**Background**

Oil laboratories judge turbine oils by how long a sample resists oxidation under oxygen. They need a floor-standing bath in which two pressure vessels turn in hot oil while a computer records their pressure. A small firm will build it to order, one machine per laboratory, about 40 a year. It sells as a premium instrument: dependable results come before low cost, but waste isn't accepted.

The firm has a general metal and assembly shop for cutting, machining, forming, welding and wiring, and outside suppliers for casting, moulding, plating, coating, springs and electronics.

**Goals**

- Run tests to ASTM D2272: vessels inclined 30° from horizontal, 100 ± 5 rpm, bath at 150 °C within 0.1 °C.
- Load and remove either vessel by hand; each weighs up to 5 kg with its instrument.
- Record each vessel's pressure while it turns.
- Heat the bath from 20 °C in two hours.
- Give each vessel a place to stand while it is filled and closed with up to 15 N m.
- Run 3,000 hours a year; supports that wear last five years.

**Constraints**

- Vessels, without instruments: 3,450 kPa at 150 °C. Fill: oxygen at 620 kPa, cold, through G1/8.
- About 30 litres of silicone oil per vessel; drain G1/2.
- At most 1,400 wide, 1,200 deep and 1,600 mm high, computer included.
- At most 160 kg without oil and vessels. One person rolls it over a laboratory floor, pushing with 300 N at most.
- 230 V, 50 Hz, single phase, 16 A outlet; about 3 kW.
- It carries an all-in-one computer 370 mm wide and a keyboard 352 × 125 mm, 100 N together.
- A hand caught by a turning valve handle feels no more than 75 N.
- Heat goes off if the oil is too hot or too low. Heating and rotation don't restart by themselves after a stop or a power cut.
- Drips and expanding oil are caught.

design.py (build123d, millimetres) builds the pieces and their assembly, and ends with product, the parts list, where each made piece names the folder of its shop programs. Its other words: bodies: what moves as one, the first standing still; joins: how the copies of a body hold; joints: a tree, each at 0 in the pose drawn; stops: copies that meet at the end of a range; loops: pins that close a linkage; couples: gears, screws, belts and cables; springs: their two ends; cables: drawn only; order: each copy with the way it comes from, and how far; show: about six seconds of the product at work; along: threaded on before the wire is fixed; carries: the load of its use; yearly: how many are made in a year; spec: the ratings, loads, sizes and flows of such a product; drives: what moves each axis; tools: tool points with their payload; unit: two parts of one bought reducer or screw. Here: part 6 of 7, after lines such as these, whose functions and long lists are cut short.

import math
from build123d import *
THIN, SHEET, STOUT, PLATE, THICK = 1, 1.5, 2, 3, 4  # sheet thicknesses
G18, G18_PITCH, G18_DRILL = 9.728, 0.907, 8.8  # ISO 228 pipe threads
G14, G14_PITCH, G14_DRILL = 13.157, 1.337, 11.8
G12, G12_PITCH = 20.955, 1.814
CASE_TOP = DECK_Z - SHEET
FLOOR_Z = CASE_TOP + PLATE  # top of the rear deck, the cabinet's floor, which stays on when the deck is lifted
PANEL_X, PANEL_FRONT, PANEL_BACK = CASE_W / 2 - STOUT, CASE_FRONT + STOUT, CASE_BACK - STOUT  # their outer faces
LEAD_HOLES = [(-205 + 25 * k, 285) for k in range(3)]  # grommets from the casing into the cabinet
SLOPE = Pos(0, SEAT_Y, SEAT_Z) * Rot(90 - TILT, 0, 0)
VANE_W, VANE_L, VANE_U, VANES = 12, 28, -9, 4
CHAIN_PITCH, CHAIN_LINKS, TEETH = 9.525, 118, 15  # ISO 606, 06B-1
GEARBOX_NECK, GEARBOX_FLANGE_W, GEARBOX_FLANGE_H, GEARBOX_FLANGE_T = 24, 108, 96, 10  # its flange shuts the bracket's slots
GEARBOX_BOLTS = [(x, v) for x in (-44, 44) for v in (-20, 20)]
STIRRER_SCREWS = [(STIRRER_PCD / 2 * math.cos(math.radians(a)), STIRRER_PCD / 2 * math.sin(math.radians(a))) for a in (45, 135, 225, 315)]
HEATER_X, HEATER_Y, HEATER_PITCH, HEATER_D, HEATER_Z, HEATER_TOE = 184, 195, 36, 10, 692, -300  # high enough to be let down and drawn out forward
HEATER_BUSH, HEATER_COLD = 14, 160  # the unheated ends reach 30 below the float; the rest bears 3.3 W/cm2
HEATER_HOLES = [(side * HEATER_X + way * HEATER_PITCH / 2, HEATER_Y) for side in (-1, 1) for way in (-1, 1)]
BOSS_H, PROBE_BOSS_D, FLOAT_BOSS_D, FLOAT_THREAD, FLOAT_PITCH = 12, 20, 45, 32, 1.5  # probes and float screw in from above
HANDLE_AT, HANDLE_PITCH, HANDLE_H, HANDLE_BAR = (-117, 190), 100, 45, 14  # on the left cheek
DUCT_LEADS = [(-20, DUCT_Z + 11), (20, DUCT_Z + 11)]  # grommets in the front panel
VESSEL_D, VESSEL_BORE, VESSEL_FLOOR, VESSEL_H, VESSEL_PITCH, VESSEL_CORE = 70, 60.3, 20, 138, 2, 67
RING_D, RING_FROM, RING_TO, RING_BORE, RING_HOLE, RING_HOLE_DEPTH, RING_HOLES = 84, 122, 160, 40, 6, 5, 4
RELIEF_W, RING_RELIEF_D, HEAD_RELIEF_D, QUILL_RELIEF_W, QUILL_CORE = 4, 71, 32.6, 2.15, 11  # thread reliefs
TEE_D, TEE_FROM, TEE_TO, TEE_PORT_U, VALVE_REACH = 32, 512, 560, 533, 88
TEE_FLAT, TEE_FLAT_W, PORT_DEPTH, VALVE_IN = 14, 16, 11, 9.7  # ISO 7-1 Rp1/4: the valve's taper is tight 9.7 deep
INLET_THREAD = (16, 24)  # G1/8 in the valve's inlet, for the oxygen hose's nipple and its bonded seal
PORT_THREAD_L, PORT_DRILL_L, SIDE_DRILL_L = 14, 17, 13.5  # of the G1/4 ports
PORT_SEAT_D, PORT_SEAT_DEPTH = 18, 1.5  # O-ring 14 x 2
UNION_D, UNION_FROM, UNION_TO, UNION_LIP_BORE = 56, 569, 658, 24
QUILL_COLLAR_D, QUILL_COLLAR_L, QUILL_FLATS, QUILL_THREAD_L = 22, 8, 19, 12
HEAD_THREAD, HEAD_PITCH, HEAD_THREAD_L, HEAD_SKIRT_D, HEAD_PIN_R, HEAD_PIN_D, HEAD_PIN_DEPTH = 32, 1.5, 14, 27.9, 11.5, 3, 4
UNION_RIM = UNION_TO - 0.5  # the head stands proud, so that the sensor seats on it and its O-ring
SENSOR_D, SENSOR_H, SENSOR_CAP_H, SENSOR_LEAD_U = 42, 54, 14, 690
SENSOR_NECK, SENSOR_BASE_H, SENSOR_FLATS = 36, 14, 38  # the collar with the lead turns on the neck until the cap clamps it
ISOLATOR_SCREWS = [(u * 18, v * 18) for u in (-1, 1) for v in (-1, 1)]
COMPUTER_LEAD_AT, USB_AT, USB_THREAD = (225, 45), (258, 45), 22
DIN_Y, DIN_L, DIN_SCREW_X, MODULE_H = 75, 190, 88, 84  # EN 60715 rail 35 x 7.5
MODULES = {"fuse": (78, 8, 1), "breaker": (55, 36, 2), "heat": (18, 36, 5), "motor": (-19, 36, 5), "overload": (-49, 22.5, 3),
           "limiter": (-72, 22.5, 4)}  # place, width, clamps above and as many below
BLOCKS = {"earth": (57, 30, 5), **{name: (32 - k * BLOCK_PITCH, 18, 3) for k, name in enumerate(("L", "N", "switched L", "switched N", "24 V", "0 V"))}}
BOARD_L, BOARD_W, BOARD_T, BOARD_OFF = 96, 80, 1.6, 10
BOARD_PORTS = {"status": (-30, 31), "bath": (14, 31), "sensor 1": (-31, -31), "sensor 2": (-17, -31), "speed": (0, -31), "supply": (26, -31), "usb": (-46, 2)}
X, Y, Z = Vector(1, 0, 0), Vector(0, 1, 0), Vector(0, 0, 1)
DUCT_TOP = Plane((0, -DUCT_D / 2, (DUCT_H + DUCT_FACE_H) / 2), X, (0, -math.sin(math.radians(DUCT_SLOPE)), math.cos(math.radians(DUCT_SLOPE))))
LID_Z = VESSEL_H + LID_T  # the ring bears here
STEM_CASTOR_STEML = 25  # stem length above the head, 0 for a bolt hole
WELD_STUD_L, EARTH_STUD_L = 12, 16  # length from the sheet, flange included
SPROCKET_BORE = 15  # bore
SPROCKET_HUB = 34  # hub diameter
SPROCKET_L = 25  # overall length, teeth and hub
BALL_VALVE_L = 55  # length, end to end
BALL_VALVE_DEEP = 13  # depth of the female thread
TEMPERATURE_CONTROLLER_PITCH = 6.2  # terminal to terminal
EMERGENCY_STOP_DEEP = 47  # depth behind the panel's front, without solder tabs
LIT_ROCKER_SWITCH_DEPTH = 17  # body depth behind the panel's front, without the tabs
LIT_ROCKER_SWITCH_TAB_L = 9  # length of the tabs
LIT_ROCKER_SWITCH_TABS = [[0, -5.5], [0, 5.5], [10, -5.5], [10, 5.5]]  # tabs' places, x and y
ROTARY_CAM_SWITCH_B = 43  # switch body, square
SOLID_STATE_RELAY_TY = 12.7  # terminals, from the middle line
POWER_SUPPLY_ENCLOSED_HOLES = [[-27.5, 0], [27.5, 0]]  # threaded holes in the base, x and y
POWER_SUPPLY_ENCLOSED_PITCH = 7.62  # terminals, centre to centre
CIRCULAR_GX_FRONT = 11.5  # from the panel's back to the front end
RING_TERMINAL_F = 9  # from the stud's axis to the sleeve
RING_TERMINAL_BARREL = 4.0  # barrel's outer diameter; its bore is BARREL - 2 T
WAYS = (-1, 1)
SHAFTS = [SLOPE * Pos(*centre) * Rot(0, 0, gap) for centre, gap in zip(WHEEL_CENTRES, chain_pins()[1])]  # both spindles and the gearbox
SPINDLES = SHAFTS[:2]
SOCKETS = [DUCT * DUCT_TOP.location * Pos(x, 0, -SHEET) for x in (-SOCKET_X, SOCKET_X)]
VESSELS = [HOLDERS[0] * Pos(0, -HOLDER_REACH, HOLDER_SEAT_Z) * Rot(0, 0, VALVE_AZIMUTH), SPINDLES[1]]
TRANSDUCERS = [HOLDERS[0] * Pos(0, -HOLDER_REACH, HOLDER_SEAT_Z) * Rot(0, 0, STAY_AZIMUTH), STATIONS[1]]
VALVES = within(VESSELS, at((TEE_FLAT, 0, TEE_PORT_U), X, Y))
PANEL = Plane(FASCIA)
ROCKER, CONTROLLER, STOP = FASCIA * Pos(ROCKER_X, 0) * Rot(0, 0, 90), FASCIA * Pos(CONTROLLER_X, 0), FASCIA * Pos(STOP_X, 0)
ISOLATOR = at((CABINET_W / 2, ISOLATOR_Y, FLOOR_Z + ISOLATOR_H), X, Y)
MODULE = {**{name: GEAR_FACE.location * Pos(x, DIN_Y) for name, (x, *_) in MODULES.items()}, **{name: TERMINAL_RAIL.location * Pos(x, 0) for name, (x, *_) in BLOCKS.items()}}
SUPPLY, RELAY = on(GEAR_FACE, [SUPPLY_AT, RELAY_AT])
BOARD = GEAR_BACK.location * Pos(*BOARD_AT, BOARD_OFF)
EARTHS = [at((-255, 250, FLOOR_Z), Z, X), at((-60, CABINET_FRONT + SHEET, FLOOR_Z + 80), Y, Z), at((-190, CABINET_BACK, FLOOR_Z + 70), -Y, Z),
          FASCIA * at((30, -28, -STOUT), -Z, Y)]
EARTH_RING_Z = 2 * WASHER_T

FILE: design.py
# ================================================================ The product
STEEL, STAINLESS, ACID_PROOF, ALLOY, SOFT_ALLOY = "mild steel S235", "stainless steel 304", "stainless steel 316", "aluminium 6061-T6", "aluminium 5052-H32"
HARD_STAINLESS = "hardened stainless steel A286"  # of the clinch nuts made for stainless sheet
GREEN, PALE, LIGHT, RED, BEIGE = "#414a42 paint", "#aaab9b paint", "#b4b4b0 paint", "#8c1c26 anodised aluminium", "#cdc7b8 plastic"
POLISHED, BRUSHED, BLACK, PTFE_WHITE = "chrome", "stainless steel", "black plastic", "white plastic"
UP_SLOPE, SQUARE = Plane(SLOPE).z_dir, Plane(SLOPE).y_dir  # the ways of u and v
OUTWARD = PANEL.z_dir


def xyz(v):
    return [round(c, 4) for c in Vector(v)]


def spot(place, *point):
    return (place * Pos(*point)).position


def some(name, *numbers):
    return [f"{name}-{n}" for n in numbers]


def all_of(name, count, first=1):
    return some(name, *range(first, first + count))


def nth(n, *names):
    return [f"{name}-{n}" for name in names]


def made(material, finish, *names, **more):
    return {name: {"folder": name.lower().replace(" ", "_"), "material": material, "finish": finish, **more} for name in names}


def standard(size, *names, **more):
    return {name: {"bought": size, **more} for name in names}


def unit(title, *parts):
    """Each part: name, material, finish, grams, and its threads if it has any."""
    return {name: {"bought": title, "material": material, "finish": finish, "grams": grams, **({"threads": threads} if threads else {})}
            for name, material, finish, grams, *threads in parts}


def thread(male, d, pitch, start, end):
    ends = [xyz((0, 0, p) if isinstance(p, (int, float)) else p) for p in (start, end)]
    return {"male": male, "d": d, "pitch": pitch, "from": ends[0], "to": ends[1]}


def joined(kind, pieces, *others):
    return [[piece, other, kind] for piece in pieces for other in others]


def put(pieces, way=Z, travel=60):
    return {"put": [pieces] if isinstance(pieces, str) else pieces, "from": xyz(way), "travel": travel}


def put_by(pieces, *moves):
    return {"put": [pieces] if isinstance(pieces, str) else pieces, "path": [xyz(move) for move in moves]}


def group(name, first, *steps):
    return {"group": name, "steps": [{"put": [first] if isinstance(first, str) else first}, *steps]}


def hinge(name, base, place, way=None, **more):
    return {"name": name, "type": "hinge", "on": base, "moves": name, "at": xyz(place.position), "axis": xyz(Plane(place).z_dir if way is None else way), **more}


def cable(d, finish, *corners, start="frame"):
    """A cable along straight runs, with bends of four diameters' radius between them."""
    points = [Vector(c) for c in corners]
    ways = [(q - p).normalized() for p, q in zip(points, points[1:])]
    through = [[start, xyz(points[0]), xyz(ways[0])]]
    for k, corner in enumerate(points[1:-1]):
        before, after = ways[k], ways[k + 1]
        room = min((corner - points[k]).length * (0.48 if k else 0.95), (points[k + 2] - corner).length * (0.48 if k + 3 < len(points) else 0.95))
        reach = min(room, max(4 * d * math.tan(math.radians(before.get_angle(after) / 2)), 4 * d))
        through += [["frame", xyz(corner - before * reach), xyz(before)], ["frame", xyz(corner + after * reach), xyz(after)]]
    return {"d": d, "finish": finish, "through": through + [["frame", xyz(points[-1]), xyz(ways[-1])]]}


# The chain brings the bath's heat up with it: the output shaft runs at up to 120 C in its seal.
GEARMOTOR = ("worm gearbox, 30 mm centres, 15:1, output flange, solid keyed shaft 15, with FKM seals and synthetic high-temperature oil, for 150 C at the shaft, "
             "with IEC 63 motor 0.18 kW 1400 rpm 230 V single phase with thermal cut-out")
pieces = {
    **made(STEEL, GREEN, "Left base rail", "Right base rail", "Rail cap", "Cross rail", "Leg", "Front rail", "Back rail", "Left rail", "Right rail", "Bearer rail",
           "Rail sleeve", "Castor boss", "Bath foot", "Left bearer", "Right bearer"),
    **made("steel DC01", GREEN, "Casing floor", "Pan runner", "Left post", "Right post", "Back post", "Front panel", "Back panel", "Left panel", "Right panel"),
    **made("steel DC01", PALE, "Cabinet shell", "Cabinet left", "Cabinet right", "Cabinet back"),
    **made("steel DC01", LIGHT, "Side cover", "Duct", "Shelf"),
    **made(STEEL, LIGHT, "Shelf post", "Post sleeve", "Shelf arm"),
    **made(STAINLESS, POLISHED, "Deck", "Saddle", "Hood", "Drip tray", "Holder back", "Holder cheek", "Holder tray", "Holder top"),
    **made(STAINLESS, BRUSHED, "Tank trough", "Tank end", "Drain pipe", "Overflow pipe", "Loading slide", "Guard grid", "Frame pad", "Spindle frame", "Bearing housing", "Spindle", "Carriage", "Vane",
           "Stirrer stool", "Coupling", "Stirrer shaft", "Propeller", "Hood stop", "Stop pin", "Switch flag", "Tray boss", "Transducer fork", "Gusset", "Holder post", "Holder peg",
           "Peg plate", "Rack bar", "Guide sleeve", "Window sleeve", "Bearing spacer", "Outer spacer", "Beaker spring", "Slide foot",
           "Rear deck", "Deck packer", "Deck rib", "Front pan", "Rear pan", "Motor bracket", "Chain guard", "Guard cover"),
    **made(STAINLESS, BRUSHED, "Probe boss", threads=[thread(False, 12, 1, 0, BOSS_H)]),
    **made(STAINLESS, BRUSHED, "Float boss", threads=[thread(False, FLOAT_THREAD, FLOAT_PITCH, 0, BOSS_H)]),
    **made("rubber FKM", "black rubber", "Guard gasket"),
    **made("phosphor bronze", "bronze", "Drive pin"),
    **made("PTFE", BLACK, "Stem guide", grade="bearing grade, filled with 25% of carbon"),
    **made("PTFE", PTFE_WHITE, "Wear disc", "Beaker cover"),
    **made("PC", "clear", "Window"),
    **made(ALLOY, RED, "Rack block", "Rack rod", "Rack end"),
    **made(SOFT_ALLOY, "#d6d6ce paint", "Fascia"),
    **made(SOFT_ALLOY, "aluminium", "Chassis"),
    **made("FR4", "green", "Logger board"),
    **made("stainless steel 430", BRUSHED, "Keeper"),
    **made(ACID_PROOF, BRUSHED, "Vessel lid", "Stem"),
    **made(ACID_PROOF, POLISHED, "Vessel body", threads=[thread(True, VESSEL_D, VESSEL_PITCH, RING_FROM - 1, VESSEL_H)]),
    **made("steel C45", POLISHED, "Closure ring", threads=[thread(False, VESSEL_D, VESSEL_PITCH, RING_FROM, LID_Z - RELIEF_W)]),
    **made(ACID_PROOF, BRUSHED, "Valve tee", threads=[thread(False, G14, G14_PITCH, TEE_TO - PORT_SEAT_DEPTH, TEE_TO - PORT_THREAD_L),
                                                      thread(False, G14, G14_PITCH, (TEE_FLAT, 0, TEE_PORT_U), (TEE_FLAT - PORT_DEPTH, 0, TEE_PORT_U))]),
    **made(ACID_PROOF, BRUSHED, "Quill", threads=[thread(True, G14, G14_PITCH, TEE_TO - QUILL_THREAD_L, TEE_TO - QUILL_RELIEF_W)]),
    **made(ALLOY, RED, "Transducer housing", threads=[thread(False, HEAD_THREAD, HEAD_PITCH, UNION_RIM, UNION_TO - HEAD_THREAD_L - 1)]),
    **made("brass C360", "brass", "Seal retainer"),
    **made("brass C360", "brass", "Transducer head", threads=[thread(True, HEAD_THREAD, HEAD_PITCH, UNION_TO - HEAD_THREAD_L, UNION_TO),
                                                              thread(False, G14, G14_PITCH, UNION_TO - PORT_SEAT_DEPTH, UNION_TO - PORT_THREAD_L)]),

    **standard("CLINCH M4", "Duct nut", "Back nut", "Fascia nut", "Switchgear nut"),
    **standard("CLINCH M4", "Guide nut", "Window nut", material=HARD_STAINLESS, finish=BRUSHED),
    **standard("CLINCH M5", "Gusset nut", "Deck nut"),
    **standard("CLINCH M5", "Cabinet nut", "Fitting nut", "Hinge nut", material=HARD_STAINLESS, finish=BRUSHED),
    **standard("CLINCH M6", "Foot nut", "Holder nut", "Bearer nut"),
    **standard("STANDOFF M3x10", "Board standoff"),
    **standard("STANDOFF M5x12", "Cover standoff"),
    **standard("ISO7089 M6", "Chassis washer", "Rail washer", "Ring washer"),
    **standard("ISO7089 M6", "Frame washer", "Gearbox washer", finish=BRUSHED),
    **standard("ISO7089 M3", "Supply washer"),
    **standard("ISO7089 M8", "Shelf washer", "Earth washer"),
    **standard("ISO4017 M6x20", "Rear deck bolt, thread lock"),
    **standard("ISO4017 M8x100", "Shelf bolt"),
    **standard("ISO7380 M4x6", "Rod screw", finish=BRUSHED),
    **standard("ISO7380 M4x8", "Duct screw", "Back screw", "Fascia screw", "Rail screw, thread lock", finish=BRUSHED),
    **standard("ISO7380 M4x10", "Window screw", finish=BRUSHED),
    **standard("ISO7380 M4x12", "Isolator screw", "Fan screw", finish=BRUSHED),
    **standard("ISO7380 M5x10", "Cover screw", "Deck screw", "Gusset screw", "Post screw", "Handle screw, thread lock", finish=BRUSHED),
    **standard("ISO10642 M4x12", "Magnet screw, thread lock", finish=BRUSHED),
    **standard("ISO10642 M5x10", "Hinge screw, thread lock", finish=BRUSHED),
    **standard("ISO4762 M3x4", "Supply screw"),
    **standard("ISO4762 M3x8", "Board screw"),
    **standard("ISO4762 M4x10", "Relay screw"),
    **standard("ISO4762 M4x10", "Housing screw, thread lock", finish=BRUSHED),
    **standard("ISO4762 M4x35", "Guide screw, thread lock", finish=BRUSHED),
    **standard("ISO4762 M5x10", "Stool screw, thread lock", "Cabinet screw", finish=BRUSHED),
    **standard("ISO4762 M5x12", "Stirrer screw, thread lock", finish=BRUSHED),
    **standard("ISO4762 M5x20", "Rack screw", "Speed screw, thread lock"),
    **standard("ISO4762 M6x12", "Holder bolt", "Frame screw, thread lock", finish=BRUSHED),

    **standard("ISO4762 M6x16", "Foot screw", "Gearbox bolt, thread lock", finish=BRUSHED),
    **standard("ISO4026 M5x6", "Coupling screw, thread lock"),
    **standard("ISO4026 M5x8", "Sprocket screw, thread lock"),
    **standard("ISO10511 M4", "Fan nut"),
    **standard("ISO10511 M4", "Hood magnet nut", finish=BRUSHED),
    **standard("ISO7040 M6", "Guard nut"),
    **standard("ISO4032 M6", "Chassis nut", "Rail nut", "Earth nut"),
    **standard("ISO7040 M8", "Shelf nut"),
    **standard("ISO4035 M12x1", "Switch nut", "Device nut", finish=BRUSHED),
    **standard("ISO4035 M14x1", "Gland nut", finish=BRUSHED),
    **standard("ISO2338 6x16", "Rack pin", material=STAINLESS, finish=BRUSHED),
    **standard("ISO2338 6x100", "Stay pin"),
    **standard("ORING 55x3", "Lid seal", material="rubber FKM"),
    **standard("ORING 14x2", "Tee seal", "Sensor seal", material="rubber FKM"),
    **standard("ORING 7.6x2.4", "Thermometer ring", material="rubber FKM"),
    **standard("GLAND M12", "Cable gland", finish="grey plastic"),
    **standard("FOOT 16x8", "Buffer", finish="black rubber"),

    **unit("large washer ISO 7093 M4, 4.3 x 12 x 1, stainless A2", *[(name, STAINLESS, BRUSHED, 0.8) for name in ("Guide washer", "Window washer")]),
    **unit("thick washer DIN 7349 M4, 4.3 x 12 x 1.6, stainless A2", ("Back washer", STAINLESS, BRUSHED, 1.2)),
    **unit("thick washer DIN 7349 M5, 5.3 x 15 x 2, stainless A2", *[(name, STAINLESS, BRUSHED, 2.4) for name in ("Deck washer", "Gusset washer", "Cabinet washer")]),
    **unit("thick washer DIN 7349 M6, 6.4 x 17 x 3, stainless A2", *[(name, STAINLESS, BRUSHED, 4.6) for name in ("Foot washer", "Rear deck washer")]),
    **unit("spring lock washer M6, DIN 127 B, 6.1 x 11.8 x 1.6", ("Lock washer", "zinc steel", "zinc steel", 0.9)),
    **unit("stainless pan GN 1/2, 65 deep, 4 litres, EN 631", ("Catch pan", STAINLESS, BRUSHED, 800)),
    **unit("deep groove ball bearing 6001-2Z/C3, 12 x 28 x 8, with PFPE grease for oxygen", ("Bearing inner ring", "bearing steel 100Cr6", "steel", 6),
           ("Bearing outer ring", "bearing steel 100Cr6", "steel", 15)),
    **unit("flanged composite bush 16 x 18 x 17, flange 24, ISO 3547, 280 C", ("Bush", "mild steel strip with sintered bronze and PTFE lining", "tin-plated steel", 8.3)),
    "Rotary seal": {"bought": "spring-energised PTFE rotary seal 10 x 16 x 5, 100 bar, cleaned for oxygen", "material": "PTFE", "finish": BLACK, "grams": 1, "flexible": True},
    **unit("copper sealing ring DIN 7603 A 14 x 18 x 1.5", ("Drain ring", "copper", "copper", 1.3)),
    **unit("FKM sponge strip 10 x 6, closed cell, 200 C, as a frame 468 x 633", ("Rim gasket", "rubber FKM foam", "black rubber", 50)),
    **unit("FKM sponge strip 24 x 6, closed cell, 200 C, 448 long", ("Seam gasket", "rubber FKM foam", "black rubber", 25)),
    **unit("bow handle, 100 between its M5 threads, glass-filled nylon, 150 C",
           ("Handle", "PA6-GF30", BLACK, 40, *[thread(False, 5, 0.8, (way * HANDLE_PITCH / 2, 0, 0), (way * HANDLE_PITCH / 2, 0, 12)) for way in WAYS])),
    **unit("lock nut M12 x 1.5 for a cable gland, nylon", ("Gland locknut", "pa6", "grey plastic", 1, thread(False, 12, 1.5, 0, 5))),
    **unit("swivel castor 75 x 25 with brake, stem M12 x 25, 80 kg", ("Castor head", "zinc steel", "zinc steel", 69, thread(True, 12, 1.75, 0, STEM_CASTOR_STEML)),
           ("Castor fork", "zinc steel", "zinc steel", 150), ("Castor wheel", "PA6", "#c4c4c4 plastic", 101)),
    **unit("tube end plug for tube 40 x 30 x 1-2.5", ("Arm plug", "polyethylene", BLACK, 7)),
    **unit("weld stud M6 x 12, ISO 13918 PT, stainless A2", ("Guard stud", STAINLESS, BRUSHED, 2.3, thread(True, 6, 1, 2, WELD_STUD_L))),
    **unit("weld stud M6 x 12, ISO 13918 PT, steel 4.8, copper plated",
           *[(name, STEEL, "copper plated steel", 2.3, thread(True, 6, 1, 2, WELD_STUD_L)) for name in ("Chassis stud", "Rail stud")]),
    **unit("weld stud M6 x 16, ISO 13918 PT, stainless A2", ("Deck earth stud", STAINLESS, BRUSHED, 3, thread(True, 6, 1, 2, EARTH_STUD_L))),
    **unit("weld stud M6 x 16, ISO 13918 PT, steel 4.8, copper plated", ("Cabinet earth stud", STEEL, "copper plated steel", 3, thread(True, 6, 1, 2, EARTH_STUD_L))),
    **unit("weld stud M6 x 16, ISO 13918 PT, AlMg3", ("Fascia earth stud", SOFT_ALLOY, "aluminium", 1, thread(True, 6, 1, 2, EARTH_STUD_L))),
    "Grommet": {"bought": "silicone grommet for a 12 mm hole, 12 x 8, 1.5 mm panel", "material": "silicone", "finish": "grey rubber", "grams": 0.9, "flexible": True},
    "Deck grommet": {"bought": "silicone grommet for a 12 mm hole, 12 x 8, 3 mm panel", "material": "silicone", "finish": "grey rubber", "grams": 1, "flexible": True},
    **unit("cellular glass slab 25 mm, 120 kg/m3, cut 430 x 208", ("Front lid insulation", "cellular glass", "#383838 paint", 270)),
    **unit("cellular glass slab 25 mm, 120 kg/m3, cut 430 x 129", ("Rear lid insulation", "cellular glass", "#383838 paint", 150)),
    **unit("mineral wool slab 50 mm, 60 kg/m3, cut 440 x 605", ("Floor insulation", "mineral wool", "#c8b878 paint", 800)),
    **unit("mineral wool slab 25 mm, 60 kg/m3, cut 440 x 270", ("Front insulation", "mineral wool", "#c8b878 paint", 180)),
    **unit("mineral wool slab 40 mm, 60 kg/m3, cut 440 x 270", ("Back insulation", "mineral wool", "#c8b878 paint", 285)),
    **unit("mineral wool slab 50 mm, 60 kg/m3, cut 605 x 400", ("Side insulation", "mineral wool", "#c8b878 paint", 720)),
    **unit("ball valve G1/2, female, lever, DN 15, stainless, PTFE seats, 180 C",
           ("Drain valve", ACID_PROOF, BRUSHED, 170, *[thread(False, G12, G12_PITCH, (way * BALL_VALVE_L / 2, 0, 0), (way * (BALL_VALVE_L / 2 - BALL_VALVE_DEEP), 0, 0)) for way in WAYS]),
           ("Drain lever", ACID_PROOF, "blue plastic", 50)),
    **unit("drain cock G1/8, nickel plated brass", ("Drain cock", "brass", "nickel", 25, thread(True, G18, G18_PITCH, 0, 8))),
    **unit("sprocket 06B-1, 15 teeth, bore 15, keyway 5", ("Sprocket", "steel C45", "steel", 168,
           *[thread(False, 5, 0.8, way * SPROCKET_HUB / 2 + Z * SPROCKET_L / 2, way * SPROCKET_BORE / 2 + Z * SPROCKET_L / 2) for way in (X, Y)])),
    **unit(f"roller chain 06B-1, simplex, {CHAIN_LINKS} pitches", ("Chain", "steel", "steel", 460)),
    **unit("parallel key DIN6885 A 5 x 5 x 16, steel C45", ("Spindle key", "steel C45", "bright steel", 2.9)),
    **unit("slotted spring pin ISO 8752 4 x 30, stainless", ("Cross pin", "stainless spring steel 301", BRUSHED, 1.8)),
    **unit("shaft circlip DIN 471 12 x 1, groove 11.5 x 1.1", ("Circlip", "spring steel", "blackened spring steel", 0.5)),
    **unit("samarium cobalt pot magnet 25 x 7, countersunk for M4, calibrated to 30 N, 280 C", ("Magnet", "steel", "nickel", 25)),
    **unit(GEARMOTOR, ("Gearbox case", "aluminium", "grey paint", 1100, *[thread(False, 6, 1, (*p, -GEARBOX_NECK), (*p, GEARBOX_FLANGE_T - GEARBOX_NECK)) for p in GEARBOX_BOLTS]),
           ("Gearbox wheel", "steel C45", "steel", 300), ("Drive motor", "aluminium", "grey paint", 3784), ("Drive motor cowl", "mild steel", "black paint", 129),
           ("Drive rotor", "steel C45", "steel", 400)),
    **unit("stirrer motor 90 mm, 40 W, 1350 rpm, 230 V, with capacitor and thermal cut-out",
           ("Stirrer motor", "aluminium", "#d8d8c8 paint", 1900, *[thread(False, 5, 0.8, (*p, 0), (*p, 12)) for p in STIRRER_SCREWS]),
           ("Stirrer plug", "pa6", BLACK, 30), ("Stirrer rotor", "steel C45", "steel", 600)),
    **unit(f"tubular immersion heater 230 V 1250 W, {HEATER_D} mm stainless sheath, both ends unheated for {HEATER_COLD} mm, bushes M{HEATER_BUSH} x 1",
           ("Heater", ACID_PROOF, BRUSHED, 600, *[thread(True, HEATER_BUSH, 1, (way * HEATER_PITCH / 2, 0, 0), (way * HEATER_PITCH / 2, 0, 14)) for way in WAYS])),
    **unit("Pt100 class A probe 6 x 160, M12 x 1, 250 C", *[(name, ACID_PROOF, BRUSHED, 60, thread(True, 12, 1, 0, -12)) for name in ("Bath probe", "Limiter probe")]),
    **unit("float level switch, stainless, changeover, M32 x 1.5, 24 V 0.5 A, 200 C", ("Float switch", ACID_PROOF, BRUSHED, 140, thread(True, FLOAT_THREAD, FLOAT_PITCH, 0, -BOSS_H))),
    **unit("coded magnetic safety switch M12 x 1, ISO 14119 type 4, volt-free contact 24 V 0.4 A, 5 mm, 100 C", ("Hood switch", "brass, nickel plated", "nickel", 25, thread(True, 12, 1, 0, -42))),
    **unit("coded magnet 16 x 6 with stud M4, for the safety switch", ("Hood magnet", STAINLESS, BRUSHED, 9, thread(True, 4, 0.7, 0, 10))),
    **unit("inductive proximity switch M12 x 1, 4 mm, PNP, 24 V 200 mA, 120 C", ("Proximity switch", "brass, nickel plated", "nickel", 25, thread(True, 12, 1, 0, -42))),
    **unit("check thermometer IP 37C, 144 to 156 C", ("Thermometer", "glass", "clear", 40)),
    **unit("torque hinge 50 x 50, left, 2.5 N m, for M5", ("Fixed leaf", "zinc die-cast", "black paint", 71), ("Moving leaf", "zinc die-cast", "black paint", 49)),
    **unit("sample beaker 175 mL, borosilicate", ("Beaker", "glass", "clear", 82)),
    **unit("needle valve R1/4, inlet G1/8 female, stainless, 200 bar, cleaned for oxygen",
           ("Needle valve", ACID_PROOF, BRUSHED, 150, thread(True, G14, G14_PITCH, -VALVE_IN, 2), thread(False, 6, 0.75, 44, 56),
            thread(False, G18, G18_PITCH, *[(out, 0, 40) for out in INLET_THREAD])),
           ("Valve knob", "bakelite", BLACK, 25, thread(True, 6, 0.75, 44, 58))),
    **unit("pressure transmitter 0 to 16 bar, G1/4, two-wire 4 to 20 mA, 24 V, cleaned for oxygen, with a coiled lead whose outlet turns through 360 degrees and locks",
           ("Pressure sensor", ACID_PROOF, "#666866 paint", 160, thread(True, G14, G14_PITCH, 0, -QUILL_THREAD_L), thread(True, SENSOR_NECK, 1.5, SENSOR_H, SENSOR_H + 8)),
           ("Sensor collar", "aluminium", "#666866 paint", 40), ("Sensor cap", "aluminium", RED, 20, thread(False, SENSOR_NECK, 1.5, SENSOR_H, SENSOR_H + 9))),
    **unit("panel socket GX16, 4 pins, 5 A, for the 24 V loop", ("Socket", "zinc alloy, nickel plated", "nickel", 12, thread(True, 16, 1, 0, CIRCULAR_GX_FRONT)),
           ("Socket nut", "brass, nickel plated", "nickel", 1.4, thread(False, 16, 1, 2, 4))),
    **unit("GX aviation plug GX16-4, 4 contacts, 7 mm cable, 200 V, 5 A", ("Plug body", "zinc alloy", "black paint", 15), ("Plug ring", "zinc alloy", "black paint", 5.8, thread(False, 16, 1, 3.5, 12.1)),
           ("Plug insert", "phenolic", BLACK, 1.5), ("Plug contacts", "brass, silver plated", "brass", 1.1)),
    **unit("panel indicator lamp M12 x 1, LED, 24 V DC 15 mA, green", ("Green lamp", "pc", "#1e5a44 plastic", 4, thread(True, 12, 1, 0, -16))),
    **unit("panel indicator lamp M12 x 1, LED, 24 V DC 15 mA, red", ("Red lamp", "pc", "#701820 plastic", 4, thread(True, 12, 1, 0, -16))),
    **unit("sealed push button M12 x 1, momentary, NO, 24 V 0.4 A, black", ("Black button", "pa6", BLACK, 5, thread(True, 12, 1, 0, -16))),
    **unit("sealed push button M12 x 1, momentary, NC, 24 V 0.4 A, black", ("Off button", "pa6", BLACK, 5, thread(True, 12, 1, 0, -16))),
    **unit("sealed push button M12 x 1, momentary, NO, 24 V 0.4 A, red", ("Reset button", "pa6", "#a01820 plastic", 5, thread(True, 12, 1, 0, -16))),
    **unit("lit rocker switch 32 x 25, cut-out 30.2 x 22.2, 2-pole, 16 A, 230 V", ("Rocker housing", "pa66", BLACK, 12), ("Rocker", "pc", "#1e6e50 plastic", 4)),
    **unit("PID temperature controller 1/16 DIN, Pt100 input, 230 V 5 W, 12 V output for a solid state relay, 4 to 20 mA retransmission", ("Controller", "abs", BLACK, 110),
           ("Controller terminals", "zinc steel", "zinc steel", 6.6), ("Controller clamp", "abs", "grey plastic", 6)),
    **unit("emergency stop button 22 mm, 40 mm head, twist release, 2 NC", ("Stop body", "pa6", BLACK, 14, thread(True, 22, 1.5, -13, -0.5)), ("Stop head", "pa6", "#e02830 plastic", 14),
           ("Stop nut", "pa6", "grey plastic", 4, thread(False, 22, 1.5, -8, -2)), ("Stop contacts", "pa6", "grey plastic", 28)),
    **unit("load-break cam switch 0-1, 2-pole, 230 V 20 A, front 48 x 48, four-hole fixing", ("Isolator plate", "abs", "grey plastic", 9), ("Isolator knob", "pa6", "#701c20 plastic", 8),
           ("Isolator body", "pa6", BLACK, 54, *[thread(False, 4, 0.7, (*p, -SHEET), (*p, -SHEET - 12)) for p in ISOLATOR_SCREWS])),
    **unit("IEC appliance inlet C20, 16 A 250 V, snap-in, 1.5 mm panel", ("Mains inlet", "pa66", BLACK, 16)),
    **unit("USB panel coupler M22 x 1, A to A, 5 V", ("USB socket", "pa66", BLACK, 12, thread(True, USB_THREAD, 1, 0, -12)), ("USB nut", "pa66", BLACK, 2, thread(False, USB_THREAD, 1, 0, 4))),
    **unit("mains axial fan 120 x 120 x 38, 230 V 20 W, 160 m3/h", ("Fan frame", "die-cast aluminium", "black paint", 341),
           ("Fan rotor", "steel hub with pa6 blades", "dark grey plastic", 209), ("Fan leads", "copper wire in pvc", BLACK, 0.3)),
    **unit("mounting rail EN 60715 35 x 7.5, 190 long", ("Mounting rail", "zinc steel", "zinc steel", 60)),
    **unit("mounting rail EN 60715 35 x 7.5, 200 long", ("Terminal rail", "zinc steel", "zinc steel", 63)),
    **unit("rail fuse terminal 230 V with fuse 5 x 20, T4 A", ("Fuse terminal", "pa66", "grey plastic", 18)),
    **unit("rail distribution terminal block, 6 linked clamps, 2.5 mm2, 24 A", ("Terminal block", "pa66", "grey plastic", 25)),
    **unit("rail earth terminal block, 10 linked clamps, 2.5 mm2", ("Earth block", "pa66", "#7aa020 plastic", 50)),
    **unit("miniature circuit breaker 2-pole, C16, 230 V 16 A", ("Circuit breaker", "pa66", "white plastic", 220)),
    **unit("modular contactor 4 NO, 230 V 25 A, coil 24 V DC 3 W", ("Contactor", "pa66", "white plastic", 200)),
    **unit("thermal overload relay 1 to 1.6 A, class 10, 230 V, self-resetting, changeover contact", ("Overload relay", "pa66", "grey plastic", 110)),
    **unit("safety temperature limiter, Pt100, thermal cut-out at 175 C, changeover contact, latching, with input for a reset button, 24 V", ("Temperature limiter", "pa66", "grey plastic", 150)),
    **unit("solid state relay 25 A, 24 to 380 V AC, control 3 to 32 V DC", ("Relay base", "aluminium", "aluminium", 20.5), ("Relay body", "white plastic, potted", "white plastic", 75),
           ("Relay terminals", "brass, nickel plated", "nickel", 7.6), ("Relay lamp", "clear red plastic", "red plastic", 0.01)),
    **unit("enclosed power supply 24 V 25 W, 1.1 A, 78 x 51 x 28",
           ("Power supply", "aluminium", "aluminium", 170, *[thread(False, 3, 0.5, (*p, 0), (*p, 2)) for p in POWER_SUPPLY_ENCLOSED_HOLES]), ("Supply cover", "pc", "clear", 1)),
    **unit("crimp ring terminal M6, 1.5-2.5 mm2", ("Earth ring", "copper, tinned", "tin", 0.9), ("Earth sleeve", "pvc", "blue plastic", 0.1)),
    **unit("all-in-one computer with 12.1 inch screen, 230 V 60 W", ("Computer", "abs", BEIGE, 5600), ("Screen", "glass", "#3c3c38 plastic", 400)),
    **unit("compact keyboard with trackball, USB", ("Keyboard", "abs", BEIGE, 620), ("Trackball", "phenolic", "#403838 plastic", 10)),
}


def carriage_copies(n):
    return (nth(n, "Spindle", "Spindle key", "Sprocket", "Carriage", "Magnet", "Magnet screw, thread lock", "Cross pin") + some("Sprocket screw, thread lock", 2 * n - 1, 2 * n)
            + all_of("Vane", VANES, VANES * (n - 1) + 1) + some("Drive pin", 2 * n - 1, 2 * n))


def vessel_copies(n):
    return (nth(n, "Vessel body", "Keeper", "Wear disc", "Beaker", "Beaker cover", "Beaker spring", "Vessel lid", "Lid seal", "Closure ring", "Stem",
                "Valve tee", "Tee seal", "Needle valve", "Quill", "Bearing spacer", "Circlip") + some("Bearing inner ring", 2 * n - 1, 2 * n))


def transducer_copies(n):
    return (nth(n, "Transducer housing", "Outer spacer", "Stay pin", "Transducer head", "Seal retainer", "Rotary seal", "Sensor seal", "Pressure sensor", "Sensor collar", "Sensor cap")
            + some("Bearing outer ring", 2 * n - 1, 2 * n))


def station_joins(n):
    pair = (2 * n - 1, 2 * n)
    body, lid, stem, quill, housing, carriage, back, tray, top = nth(n, "Vessel body", "Vessel lid", "Stem", "Quill", "Transducer housing", "Carriage",
                                                                         "Holder back", "Holder tray", "Holder top")
    return [*joined("press", some("Bush", *pair), f"Bearing housing-{n}"),
            *joined("weld", all_of("Vane", VANES, VANES * (n - 1) + 1), carriage), *joined("press", some("Drive pin", *pair) + [f"Cross pin-{n}"], carriage),
            [f"Hood stop-{n}", "Saddle-1", "weld"], [f"Stop pin-{n}", "Hood-1", "weld"],
            *joined("weld", nth(n, "Slide foot"), "Tank trough-1", f"Loading slide-{n}"), [f"Loading slide-{n}", "Tank end-1", "weld"],
            *joined("weld", nth(n, "Transducer fork", "Gusset"), "Drip tray-1"),
            *joined("weld", some("Holder cheek", *pair), back, tray), [top, back, "weld"], *joined("weld", some("Holder post", *pair), tray),
            *joined("weld", some("Holder peg", *pair) + [tray], f"Peg plate-{n}"),
            *joined("snap", nth(n, "Circlip"), quill), *joined("press", nth(n, "Keeper"), body), *joined("weld", [lid, f"Valve tee-{n}"], stem),
            *joined("press", some("Bearing inner ring", *pair), quill), *joined("press", nth(n, "Stay pin"), housing),
            *joined("weld", nth(n, "Shelf post", "Shelf arm"), "Shelf-1"), *joined("weld", nth(n, "Shelf arm") + some("Post sleeve", *pair), f"Shelf post-{n}"),
            [f"Rail sleeve-{pair[0]}", "Right base rail-1", "weld"], [f"Rail sleeve-{pair[1]}", "Right rail-1", "weld"],
            *joined("press", nth(n, "Arm plug"), f"Shelf arm-{n}"), *joined("glue", nth(n, "Rack rod"), "Rack block-1", "Rack end-1")]


def side_joins(hand, n):
    base, rail, post, panel, back = f"{hand} base rail-1", f"{hand} rail-1", f"{hand} post-1", f"{hand} panel-1", f"Back post-{n}"
    pair = (2 * n - 1, 2 * n)
    return [*joined("weld", some("Rail cap", *pair) + some("Castor boss", *pair) + some("Leg", *pair) + ["Cross rail-1"], base),
            *joined("weld", some("Leg", *pair) + ["Front rail-1", "Back rail-1", "Bearer rail-1"], rail),
            *joined("weld", [post, back, "Casing floor-1"], panel), [post, "Front panel-1", "weld"], [back, "Back panel-1", "weld"],
            *joined("weld", [f"{hand} bearer-1"], "Front panel-1", "Back panel-1"), *joined("press", some("Bearer nut", *pair), f"{hand} bearer-1"),
            *joined("press", all_of("Deck nut", 3, 3 * n - 2) + all_of("Cover standoff", 4, 4 * n - 3), panel),
            *joined("glue", nth(n, "Side insulation"), "Casing floor-1"),
            [f"Cabinet {hand.lower()}-1", "Cabinet shell-1", "weld"], *joined("press", all_of("Back nut", 3, 3 * n - 2), f"Cabinet {hand.lower()}-1")]


FRONT_NUTS = all_of("Gusset nut", 4) + all_of("Duct nut", 2) + all_of("Holder nut", 4)
DECK_NUTS = all_of("Fitting nut", 4) + all_of("Guide nut", 4)
WINDOW_FIXINGS = ("Window sleeve", "Window washer", "Window screw")
SWITCHGEAR = ["Fuse terminal-1", "Circuit breaker-1", "Contactor-1", "Contactor-2", "Overload relay-1", "Temperature limiter-1"]
TERMINALS = ["Earth block-1", *all_of("Terminal block", len(BLOCKS) - 1)]
DECK_BOSSES = ["Probe boss-1", "Probe boss-2", "Float boss-1"]
joins = [
    *station_joins(1), *station_joins(2), *side_joins("Left", 1), *side_joins("Right", 2),
    *joined("weld", all_of("Bath foot", 4) + all_of("Pan runner", 3) + ["Front panel-1", "Back panel-1"], "Casing floor-1"),
    *joined("glue", all_of("Buffer", 2), "Back post-2"),
    *[join for n in range(1, 5) for join in joined("press", some("Foot nut", 2 * n - 1, 2 * n), f"Bath foot-{n}")],
    *joined("press", FRONT_NUTS + some("Grommet", 1, 2), "Front panel-1"),
    *joined("weld", all_of("Tank end", 2) + ["Drain pipe-1", "Overflow pipe-1", "Frame pad-1", "Guard grid-1"], "Tank trough-1"),
    ["Floor insulation-1", "Tank trough-1", "glue"], ["Front insulation-1", "Tank end-1", "glue"], ["Back insulation-1", "Tank end-2", "glue"],
    *joined("glue", ["Rim gasket-1"], "Tank trough-1", *all_of("Tank end", 2)), *joined("glue", ["Seam gasket-1", "Rear lid insulation-1"], "Rear pan-1"),
    *joined("weld", all_of("Deck packer", 2) + DECK_BOSSES + ["Rear pan-1", "Motor bracket-1", "Chain guard-1", "Deck earth stud-1"], "Rear deck-1"),
    *joined("press", all_of("Cabinet nut", 4) + all_of("Deck grommet", 3), "Rear deck-1"), *joined("weld", all_of("Guard stud", 4) + ["Probe boss-3", "Motor bracket-1"], "Chain guard-1"),
    *joined("press", DECK_NUTS + ["Grommet-3"], "Deck-1"), *joined("weld", all_of("Deck rib", 2) + ["Saddle-1", "Rack bar-1", "Front pan-1"], "Deck-1"), ["Front lid insulation-1", "Front pan-1", "glue"],
    ["Thermometer ring-1", "Thermometer-1", "press"], ["Thermometer ring-1", "Grommet-3", "rests"], ["Rack pin-1", "Rack block-1", "press"], ["Propeller-1", "Stirrer shaft-1", "weld"],
    *joined("press", all_of("Hinge nut", 4), "Saddle-1"),
    *joined("press", all_of("Hinge nut", 4, 5) + all_of("Window nut", 6), "Hood-1"), ["Switch flag-1", "Hood-1", "weld"], ["Tray boss-1", "Drip tray-1", "weld"],
    *joined("press", all_of("Fascia nut", 6), "Cabinet shell-1"), *joined("weld", all_of("Chassis stud", 4) + all_of("Rail stud", 2) + ["Cabinet earth stud-1"], "Cabinet shell-1"),
    ["Cabinet earth stud-2", "Cabinet back-1", "weld"], ["Mains inlet-1", "Cabinet back-1", "snap"], ["Rocker housing-1", "Fascia-1", "snap"],
    ["Controller clamp-1", "Controller-1", "snap"], ["Fascia earth stud-1", "Fascia-1", "weld"],
    *joined("press", all_of("Switchgear nut", 4) + all_of("Board standoff", 4), "Chassis-1"), *joined("snap", SWITCHGEAR, "Mounting rail-1"), *joined("snap", TERMINALS, "Terminal rail-1"),
    *joined("rests", ["Computer-1", "Keyboard-1"], "Shelf-1"), *joined("rests", ["Vessel body-1"], "Holder peg-1", "Holder peg-2"), ["Keeper-2", "Magnet-2", "magnet"],
]


def vessel_steps(n):
    """A vessel is loaded and closed, and gets its valve and transducer."""
    up, across, stay = Plane(VESSELS[n - 1]).z_dir, Plane(VALVES[n - 1]).z_dir, -Plane(TRANSDUCERS[n - 1]).y_dir
    return [
        group(f"lid {n}", f"Vessel lid-{n}", put(f"Stem-{n}", up), put(f"Valve tee-{n}", up), put(f"Lid seal-{n}", -up), put(f"Tee seal-{n}", up)),
        group(f"head {n}", f"Transducer head-{n}", put(f"Rotary seal-{n}", -up), put(f"Sensor seal-{n}", up)),
        group(f"transducer {n}", f"Quill-{n}", put(nth(2 * n - 1, "Bearing inner ring", "Bearing outer ring"), up, 80), put(nth(n, "Bearing spacer", "Outer spacer"), up),
              put(nth(2 * n, "Bearing inner ring", "Bearing outer ring"), up), put(f"Circlip-{n}", up), put(f"Transducer housing-{n}", -up, 130),
              put(f"Stay pin-{n}", stay), put(f"Seal retainer-{n}", up), put(f"@head {n}", up, 70), put(nth(n, "Pressure sensor", "Sensor collar", "Sensor cap"), up)),
        group(f"vessel {n}", f"Vessel body-{n}", put(f"Keeper-{n}", -up),
              *[put(f"{name}-{n}", up, 140) for name in ("Wear disc", "Beaker", "Beaker cover", "Beaker spring")],
              put(f"@lid {n}", up), put(f"Closure ring-{n}", up, 460), put(nth(n, "Needle valve", "Valve knob"), across), put(f"@transducer {n}", up)),
    ]


def spindle_steps(n):
    """Bearing, spindle, sprocket and carriage go on the frame."""
    pair, turn = (2 * n - 1, 2 * n), Plane(SPINDLES[n - 1])
    return [put(f"@housing {n}", -UP_SLOPE), put(all_of("Housing screw, thread lock", 3, 3 * n - 2), -UP_SLOPE), put(f"Spindle-{n}", -UP_SLOPE, 130),
            put(f"Spindle key-{n}", turn.x_dir, 20), put(f"Sprocket-{n}", UP_SLOPE), put(f"Sprocket screw, thread lock-{pair[0]}", turn.x_dir, 25),
            put(f"Sprocket screw, thread lock-{pair[1]}", turn.y_dir, 25), put(f"@carriage {n}", UP_SLOPE), put(f"Cross pin-{n}", turn.y_dir),
            put(f"Magnet-{n}", UP_SLOPE), put(f"Magnet screw, thread lock-{n}", UP_SLOPE)]


def bench_steps(n):
    """What is built aside for each station."""
    pair, vanes = (2 * n - 1, 2 * n), all_of("Vane", VANES, VANES * (n - 1) + 1)
    return [
        group(f"housing {n}", f"Bearing housing-{n}", put(f"Bush-{pair[0]}", UP_SLOPE), put(f"Bush-{pair[1]}", -UP_SLOPE)),
        group(f"carriage {n}", f"Carriage-{n}", put(vanes, UP_SLOPE), put(some("Drive pin", *pair), UP_SLOPE)),
        group(f"holder {n}", f"Holder tray-{n}", put(f"Peg plate-{n}"), put(some("Holder peg", *pair)), put(some("Holder post", *pair)), put(f"Holder top-{n}"),
              put(some("Post screw", *pair)), put(f"Holder back-{n}", Y), put(f"Holder cheek-{pair[0]}", -X), put(f"Holder cheek-{pair[1]}", X)),
    ]


def panel_steps(hand, n):
    way = WAYS[n - 1] * X
    return [group(f"{hand} panel", f"{hand} panel-1", put(all_of("Deck nut", 3, 3 * n - 2), -Z, 20), put(all_of("Cover standoff", 4, 4 * n - 3), -way)),
            group(f"{hand} bearer", f"{hand} bearer-1", put(some("Bearer nut", 2 * n - 1, 2 * n), -Z)),
            group(f"{hand} wall", f"Cabinet {hand.lower()}-1", put(all_of("Back nut", 3, 3 * n - 2), -Y, 20))]


def earth_steps(n):
    """The first washer lies round the stud's flange, on the bare panel. The ring is clamped flat between two more, and a spring washer locks the nut."""
    stack = [f"Earth washer-{n}", f"Ring washer-{n}", nth(n, "Earth ring", "Earth sleeve"), f"Ring washer-{n + len(EARTHS)}", f"Lock washer-{n}", f"Earth nut-{n}"]
    return [put(pieces, Plane(EARTHS[n - 1]).z_dir, 25) for pieces in stack]


order = [
    {"put": ["Left base rail-1"]}, put("Cross rail-1", X), put("Right base rail-1", X), put(some("Rail cap", 1, 3), -Y), put(some("Rail cap", 2, 4), Y),
    put(all_of("Leg", 4)), put(["Left rail-1", "Right rail-1"]), put(["Front rail-1", "Back rail-1", "Bearer rail-1"]), put(all_of("Rail sleeve", 4), X),
    put(all_of("Castor boss", 4), -Z),
    *[put(nth(n, "Castor head", "Castor fork", "Castor wheel"), -Z) for n in range(1, 5)],

    *[group(f"foot {n}", f"Bath foot-{n}", put(some("Foot nut", 2 * n - 1, 2 * n), Z, 20)) for n in range(1, 5)],
    group("front panel", "Front panel-1", put(FRONT_NUTS, Y)), *panel_steps("Left", 1), *panel_steps("Right", 2),
    group("casing", "Casing floor-1", *[put(f"@foot {n}", -Z) for n in range(1, 5)], put(all_of("Pan runner", 3), -Z),
          put_by("@Left panel", X * 20, Z * 500), put_by("@Right panel", -X * 20, Z * 500),
          put_by("@front panel", Z * 30, -Y * 60), put("Back panel-1", Z, 500), put(["Left post-1", "Right post-1"], -Y), put(all_of("Back post", 2), Y),
          put("@Left bearer"), put("@Right bearer"), put(some("Grommet", 1, 2), -Y)),
    put("@casing"), put(all_of("Foot washer", 8), -Z), put(all_of("Foot screw", 8), -Z),
    put_by("Side insulation-1", X * 80, Z * 500), put_by("Side insulation-2", -X * 80, Z * 500),
    group("tank", "Tank trough-1", put("Drain pipe-1", -Z), put("Overflow pipe-1", Z, 200), put(["Frame pad-1", "Guard grid-1"], Z, 350), put("Tank end-1", -Y), put("Tank end-2", Y),
          put(all_of("Slide foot", 2), Z, 350), put(all_of("Loading slide", 2), Z, 350), put("Rim gasket-1"),
          put("Floor insulation-1", -Z, 220), put("Front insulation-1", -Y), put("Back insulation-1", Y)),
    put("@tank", Z, 500), group("drain", ["Drain valve-1", "Drain lever-1"], put("Drain ring-1")), put("@drain", -Z), put("Catch pan-1", -Y, 500),

    *bench_steps(1), *bench_steps(2), group("spindles", "Spindle frame-1", *spindle_steps(1), *spindle_steps(2)),
    put_by("@spindles", Y * 70, Z * 350), put(all_of("Frame washer", 4), Z, 350), put(all_of("Frame screw, thread lock", 4), Z, 350),

    group("guard", "Chain guard-1", put("Probe boss-3", UP_SLOPE), put(all_of("Guard stud", 4), -UP_SLOPE)),
    group("rear pan", "Rear pan-1", put("Rear lid insulation-1")),
    group("rear deck", "Rear deck-1", put(all_of("Cabinet nut", 4) + all_of("Deck packer", 2), -Z), put(DECK_BOSSES + ["Motor bracket-1", "Deck earth stud-1"]), put("@guard", Y, 120),
          put("@rear pan", -Z), put("Seam gasket-1", -Y), put(all_of("Heater", 2), -Z, 80), put(all_of("Gland nut", 4)), put(all_of("Deck grommet", 3))),
    put("@rear deck", Z, 350), put(all_of("Rear deck washer", 4)), put(all_of("Rear deck bolt, thread lock", 4)),
    put(["Bath probe-1", "Limiter probe-1", "Float switch-1"], Z, 200), *earth_steps(1),
    group("gearmotor", ["Gearbox case-1", "Gearbox wheel-1", "Drive motor-1", "Drive motor cowl-1", "Drive rotor-1"], put("Sprocket-3", -UP_SLOPE),
          put("Sprocket screw, thread lock-5", Plane(SHAFTS[2]).x_dir, 25), put("Speed screw, thread lock-1", Plane(SHAFTS[2]).y_dir, 25)),
    put("@gearmotor", UP_SLOPE, 120), put(all_of("Gearbox washer", 4), -UP_SLOPE, 70), put(all_of("Gearbox bolt, thread lock", 4), -UP_SLOPE, 80),
    {"put": ["Chain-1"], "in_place": "threaded"},
    *[put_by(piece, -UP_SLOPE * 15, Y * 80) for piece in ("Guard gasket-1", "Guard cover-1")], put(all_of("Guard nut", 4), -UP_SLOPE, 25),
    put("Proximity switch-1", -X), put("Switch nut-3", -X),

    group("front pan", "Front pan-1", put("Front lid insulation-1")),
    group("saddle", "Saddle-1", put(all_of("Hinge nut", 4), -SQUARE, 20), put(all_of("Hood stop", 2), UP_SLOPE, 100)),
    group("stirrer motor", ["Stirrer motor-1", "Stirrer plug-1", "Stirrer rotor-1"], put("Coupling-1", -Z), put("Coupling screw, thread lock-2", Y)),
    group("stirrer", "Stirrer stool-1", put("@stirrer motor"), put(all_of("Stirrer screw, thread lock", 4), -Z)),
    group("impeller", "Stirrer shaft-1", put("Propeller-1", -Z)),
    group("deck", "Deck-1", put(DECK_NUTS + all_of("Deck rib", 2) + ["Rack bar-1"], -Z), put("@front pan", -Z), put("@saddle"), put("@stirrer"),
          put(all_of("Stool screw, thread lock", 4), Z, 220), put("@impeller", -Z, 80), put("Coupling screw, thread lock-1", Y, 80),
          put("Hood switch-1", -Z), put("Switch nut-1"), put("Switch nut-2", -Z), put("Grommet-3"),
          put(all_of("Stem guide", 2)), put(all_of("Guide sleeve", 4)), put(all_of("Guide washer", 4)), put(all_of("Guide screw, thread lock", 4))),
    put("@deck", Z, 350), put(all_of("Deck washer", 6)), put(all_of("Deck screw", 6)),

    group("chassis", "Chassis-1", put(all_of("Switchgear nut", 4), -Y), put(all_of("Board standoff", 4), -Y), put("Mounting rail-1", Y), put(all_of("Rail screw, thread lock", 2), Y),
          *[put(module, Y) for module in SWITCHGEAR], put(nth(1, "Relay base", "Relay body", "Relay terminals", "Relay lamp"), Y), put(all_of("Relay screw", 2), Y),
          put(["Power supply-1", "Supply cover-1"], Y), put(all_of("Supply washer", 2), -Y), put(all_of("Supply screw", 2), -Y),
          put("Logger board-1", Y), put(all_of("Board screw", 4), Y)),
    group("fascia", "Fascia-1", put("Fascia earth stud-1", -OUTWARD), *earth_steps(4),
          put(all_of("Green lamp", 3) + all_of("Red lamp", 3) + all_of("Black button", 2) + all_of("Off button", 2) + ["Reset button-1"], OUTWARD),
          put(all_of("Device nut", 11), -OUTWARD), put(["Rocker housing-1", "Rocker-1"], OUTWARD), put(nth(1, "Controller", "Controller terminals"), OUTWARD, 100),
          put("Controller clamp-1", -OUTWARD, 100), put(["Stop body-1", "Stop head-1"], OUTWARD), put("Stop nut-1", -OUTWARD), put("Stop contacts-1", -OUTWARD)),
    group("cabinet", "Cabinet shell-1", put(all_of("Fascia nut", 6), -OUTWARD, 20), put(all_of("Chassis stud", 4) + all_of("Rail stud", 2) + ["Cabinet earth stud-1"], Y, 240),
          put("@Left wall", -X), put("@Right wall", X), put("Cable gland-1", -Y), put("Gland locknut-1", Y, 240),
          put_by("@chassis", Y * 20, X * 20, Y * 220), put(all_of("Chassis washer", 4), Y, 240),
          put(all_of("Chassis nut", 4), Y, 240), *[put(pieces, Y, 240) for pieces in ("Terminal rail-1", all_of("Rail washer", 2), all_of("Rail nut", 2), TERMINALS)],
          *earth_steps(2), put_by("Isolator body-1", -X * 30, Y * 40, -X * 30, Y * 120),
          put("Isolator plate-1", X), put(all_of("Isolator screw", 4), X), put("Isolator knob-1", X),
          put("@fascia", OUTWARD, 120), put(all_of("Fascia screw", 6), OUTWARD)),
    put("@cabinet", Z, 300),
    *[put_by(some(name, *pair), Z * 35, way * 30, Y * 220) for name in ("Cabinet washer", "Cabinet screw") for pair, way in (((1, 2), X), ((3, 4), -X))],
    group("back", "Cabinet back-1", put("Cabinet earth stud-2", -Y), *earth_steps(3), put("Mains inlet-1", Y), put(["Cable gland-2", "USB socket-1"], Y),
          put(["Gland locknut-2", "USB nut-1"], -Y), put(nth(1, "Fan frame", "Fan rotor", "Fan leads"), -Y), put(all_of("Fan screw", 4), Y),
          put_by(some("Fan nut", 1, 2), -Y * 12, -X * 30), put_by(some("Fan nut", 3, 4), -Y * 12, X * 30)),
    put("@back", Y), put(all_of("Back washer", 6), Y), put(all_of("Back screw", 6), Y),
    put("Side cover-1", -X), put("Side cover-2", X), put(all_of("Cover screw", 4), -X), put(all_of("Cover screw", 4, 5), X), put(all_of("Buffer", 2), X),

    group("duct", "Duct-1", put(all_of("Socket", 2), -DUCT_TOP.z_dir, 15), put(all_of("Socket nut", 2), DUCT_TOP.z_dir)),
    put("@duct", -Y), put(all_of("Duct screw", 2), -Y),
    group("tray", "Drip tray-1", put(all_of("Gusset", 2) + ["Tray boss-1"], -Z), put(all_of("Transducer fork", 2), Z, 120), put("Drain cock-1", -Z)),
    put("@tray", -Y), put(all_of("Gusset washer", 4), -Y, 220), put(all_of("Gusset screw", 4), -Y, 220),
    put("@holder 1", -Y), put("@holder 2", -Y), put(all_of("Holder bolt", 4), -Y, 160),
    group("rack", "Rack block-1", put("Rack pin-1", -Z), put(all_of("Rack rod", 2), Y), put("Rack end-1", Y), put(all_of("Rod screw", 2))),
    put("@rack"), put("Rack screw-1", Z, 80),
    group("shelf", "Shelf-1", put(all_of("Shelf post", 2), -Z), put(all_of("Post sleeve", 4), X), put(all_of("Shelf arm", 2), -Z),
          put_by(all_of("Arm plug", 2), X * 13.2, -Z * 60)),
    put("@shelf", X), put(all_of("Shelf washer", 4), X), put(all_of("Shelf bolt", 4), X, 110), put(all_of("Shelf washer", 4, 5), -X), put(all_of("Shelf nut", 4), -X),
    put(["Computer-1", "Screen-1"]), put(["Keyboard-1", "Trackball-1"]),
    group("thermometer", "Thermometer-1", put("Thermometer ring-1", -Z, 150)), put("@thermometer", Z, 200),

    *vessel_steps(1), *vessel_steps(2), put("@vessel 1", Z, 150), put_by("@vessel 2", UP_SLOPE * 260, SQUARE * 58, UP_SLOPE * 600),
    *[put(nth(n, "Plug body", "Plug ring", "Plug insert", "Plug contacts"), DUCT_TOP.z_dir) for n in (1, 2)],
    group("hood", "Hood-1", put(all_of("Hinge nut", 4, 5), -SQUARE, 20), put(all_of("Window nut", 6), -UP_SLOPE, 20), put(all_of("Stop pin", 2) + ["Switch flag-1"], -Z),
          put("Hood magnet-1", -Z), put("Hood magnet nut-1", Z, 20), put("Handle-1", -X), put(all_of("Handle screw, thread lock", 2), X),
          put("Window-1", UP_SLOPE), *[put(all_of(name, 6), UP_SLOPE) for name in WINDOW_FIXINGS]),
    put_by("@hood", UP_SLOPE * 150, SQUARE * 300), *[put(nth(n, "Fixed leaf", "Moving leaf"), SQUARE) for n in (1, 2)], put(all_of("Hinge screw, thread lock", 8), SQUARE),
]

# Electrics.
# Rails: 230 V 16 A from the C20 inlet through the isolator and the C16 breaker to the L and N blocks (3 kW, 13.5 A in all);
#   230 V 2.3 A through the T4 A fuse and the lit rocker to the switched blocks, for controller, supply, fan and both motors; 24 V 1.1 A from the
#   enclosed supply to the 24 V and 0 V blocks (0.55 A drawn); 12 V from the regulator on the logger board, and 5 V from its processor module.
# Heaters, 2 x 1250 W, 10.9 A, 2.5 mm2 silicone wire: L through the first pole of the heat contactor (25 A) and the solid state relay (25 A),
#   N through its second pole, so that every trip cuts them off whichever way round the plug is. The controller reads the bath probe and pulses the relay.
# Stirrer, 40 W, 0.4 A: third pole of the heat contactor, 3 x 0.5 mm2. Fan, 20 W: on with the rocker.
# Drive motor, 180 W, 1.5 A, 5 A stalled: L and N through the motor contactor (25 A), overload relay (set to 1.5 A; it trips in about 20 s of stall), 3 x 1 mm2.
# Each contactor is pulled in by its start button and holds itself by its fourth pole. What opens the coil's circuit drops it, and it stays off
#   until the start button is pressed again, also when the stop button is freed, the hood is shut or the mains comes back.
#   Heat: stop button, limiter (with its own probe; the red button resets it), float switch, off button.
#   Drive: stop button, overload relay, coded hood switch, off button.
# Green lamps: power, heat, drive. Red lamps, from the changeover contacts: too hot, oil low, overload.
# Logger board: two 4 to 20 mA loops from the sockets on the duct and one from the controller (bath temperature), the speed switch (one pulse a turn),
#   the state of all lamps but the first, and USB to the computer through the coupler in the cabinet's back.
# Rear deck, cabinet, fascia and back each have an earth stud; motors, fan, supply and computer are earthed by their leads.
# The 24 V wires are insulated for 500 V like the mains wires, so that they may share the looms (EN 60204-1, 13.1.3).
LOOM_Y = 235  # the looms run in this plane, behind the switchgear
OVER = Vector(-90, LOOM_Y, FLOOR_Z + 225)  # their way up from the chassis, past the gearmotor
FORE, BEHIND = 135, 262  # ways in front of the gearbox, and behind the motor
BROWN, BLUE, EARTH, CONTROL, GREY, WHITE, BLACK_LEAD = "brown silicone", "blue silicone", "#7aa020 rubber", "#203070 rubber", "grey rubber", "white silicone", "black rubber"
HEAVY, LIGHT_WIRE, FINE = 3.6, 2.4, 1.6  # over 2.5, 1 and 0.35 mm2
CLAMPS = {name: [(way, k) for way in WAYS for k in range(poles)] for name, (_, _, poles) in BLOCKS.items()}


def to_loom(*points, way=Y):
    """A wire's end, and its way on to the loom."""
    last = Vector(points[-1])
    return [*map(Vector, points), last + way * ((LOOM_Y - last.Y) / way.Y)]


def clamp(name, way, k):
    """A clamp in the top (way 1) or bottom of a module on a rail."""
    _, width, poles = {**MODULES, **BLOCKS}[name]
    return to_loom(*[spot(MODULE[name], width * ((k + 0.5) / poles - 0.5), way * (MODULE_H / 2 + out), 32) for out in (0, 20)])


def block(name):
    """The next free clamp of a terminal block; each takes one wire."""
    return clamp(name, *CLAMPS[name].pop(0))


def fascia_end(place, x, y, depth):
    return to_loom(spot(place, x, y, -depth), way=-OUTWARD)


def tag(device, way):
    return fascia_end(device, 2 * way, 0, 28)


def rocker_end(k):
    return fascia_end(ROCKER, *LIT_ROCKER_SWITCH_TABS[k], LIT_ROCKER_SWITCH_DEPTH + LIT_ROCKER_SWITCH_TAB_L)


def controller_end(u, row):
    return fascia_end(CONTROLLER, u * 17.7, (row - 2.5) * TEMPERATURE_CONTROLLER_PITCH, 82)


def stop_end(u, v):
    return fascia_end(STOP, u * 5, v * 14, EMERGENCY_STOP_DEEP - 1)


def board_end(port, pin=0.5):
    return to_loom(spot(BOARD, BOARD_PORTS[port][0] + 2.54 * (pin - 0.5), BOARD_PORTS[port][1], BOARD_T))


def relay_end(u, v):
    return to_loom(spot(RELAY, u * 24.3, v * SOLID_STATE_RELAY_TY, 17))


def supply_end(k):
    return to_loom(*[spot(SUPPLY, out, -18.7 + k * POWER_SUPPLY_ENCLOSED_PITCH, 16) for out in (36, 56)])


def deck_end(x, y, z):
    return to_loom((x, y, z), (x, y, z + 30), way=Y + Z)


def heater_end(k):
    return deck_end(*HEATER_HOLES[k], CASE_TOP + 32)


def isolator_end(way, pole):
    """The supply comes in at the back (way 1)."""
    y = pole * ROTARY_CAM_SWITCH_B / 4
    turn = [] if way > 0 else [spot(ISOLATOR, -52, y, z) for z in (-24.3, -60)]
    return to_loom(spot(ISOLATOR, way * 20, y, -24.3), *turn)

def earth_end(n, *via):
    ring = [spot(EARTHS[n - 1], out, 0, EARTH_RING_Z + RING_TERMINAL_BARREL / 2) for out in (RING_TERMINAL_F + 4, 45)]
    return [*ring, *via] if via else to_loom(*ring, way=Plane(EARTHS[n - 1]).z_dir)


def wire(d, finish, start, end):
    """From one end across the loom to the other."""
    left, right = sorted((start[-1], end[-1]), key=lambda p: p.X)
    return cable(d, finish, *start, *[OVER] * (left.Z < OVER.Z - 40 and left.X < OVER.X + 10 < right.X), *reversed(end))


def lead(d, finish, start, *ends):
    """A sheathed lead whose cores part in the loom."""
    return [wire(FINE if k else d, finish, start, end) for k, end in enumerate(ends)]


def latch(name, feed, off, start, lamp):
    """Off button, start button, holding pole, coil and lamp of a contactor."""
    coil = clamp(name, 1, 4)
    runs = [(feed, tag(off, -1)), (tag(off, 1), tag(start, -1)), (tag(start, -1), clamp(name, 1, 3)), (tag(start, 1), coil), (clamp(name, -1, 3), coil),
            (tag(start, 1), tag(lamp, -1)), (clamp(name, -1, 4), block("0 V"))]
    return [wire(FINE, CONTROL, *run) for run in runs]


def socket_lead(n):
    """From a socket on the duct along the left side of the tank to the logger board."""
    (x, z), hole, lane, port = DUCT_LEADS[n - 1], LEAD_HOLES[n - 1], -306 + 8 * n, board_end(f"sensor {n}")
    start = [spot(SOCKETS[n - 1], 0, 0, -12), spot(SOCKETS[n - 1], 0, 0, -30), (x + WAYS[n - 1] * 45, PANEL_FRONT - 22, z), (x, PANEL_FRONT - 22, z)]
    return cable(4, GREY, *start, (x, -392 + 6 * n, z), (lane, -392 + 6 * n, z), (lane, hole[1], z), (*hole, z), (*hole, port[0].Z), *reversed(port))
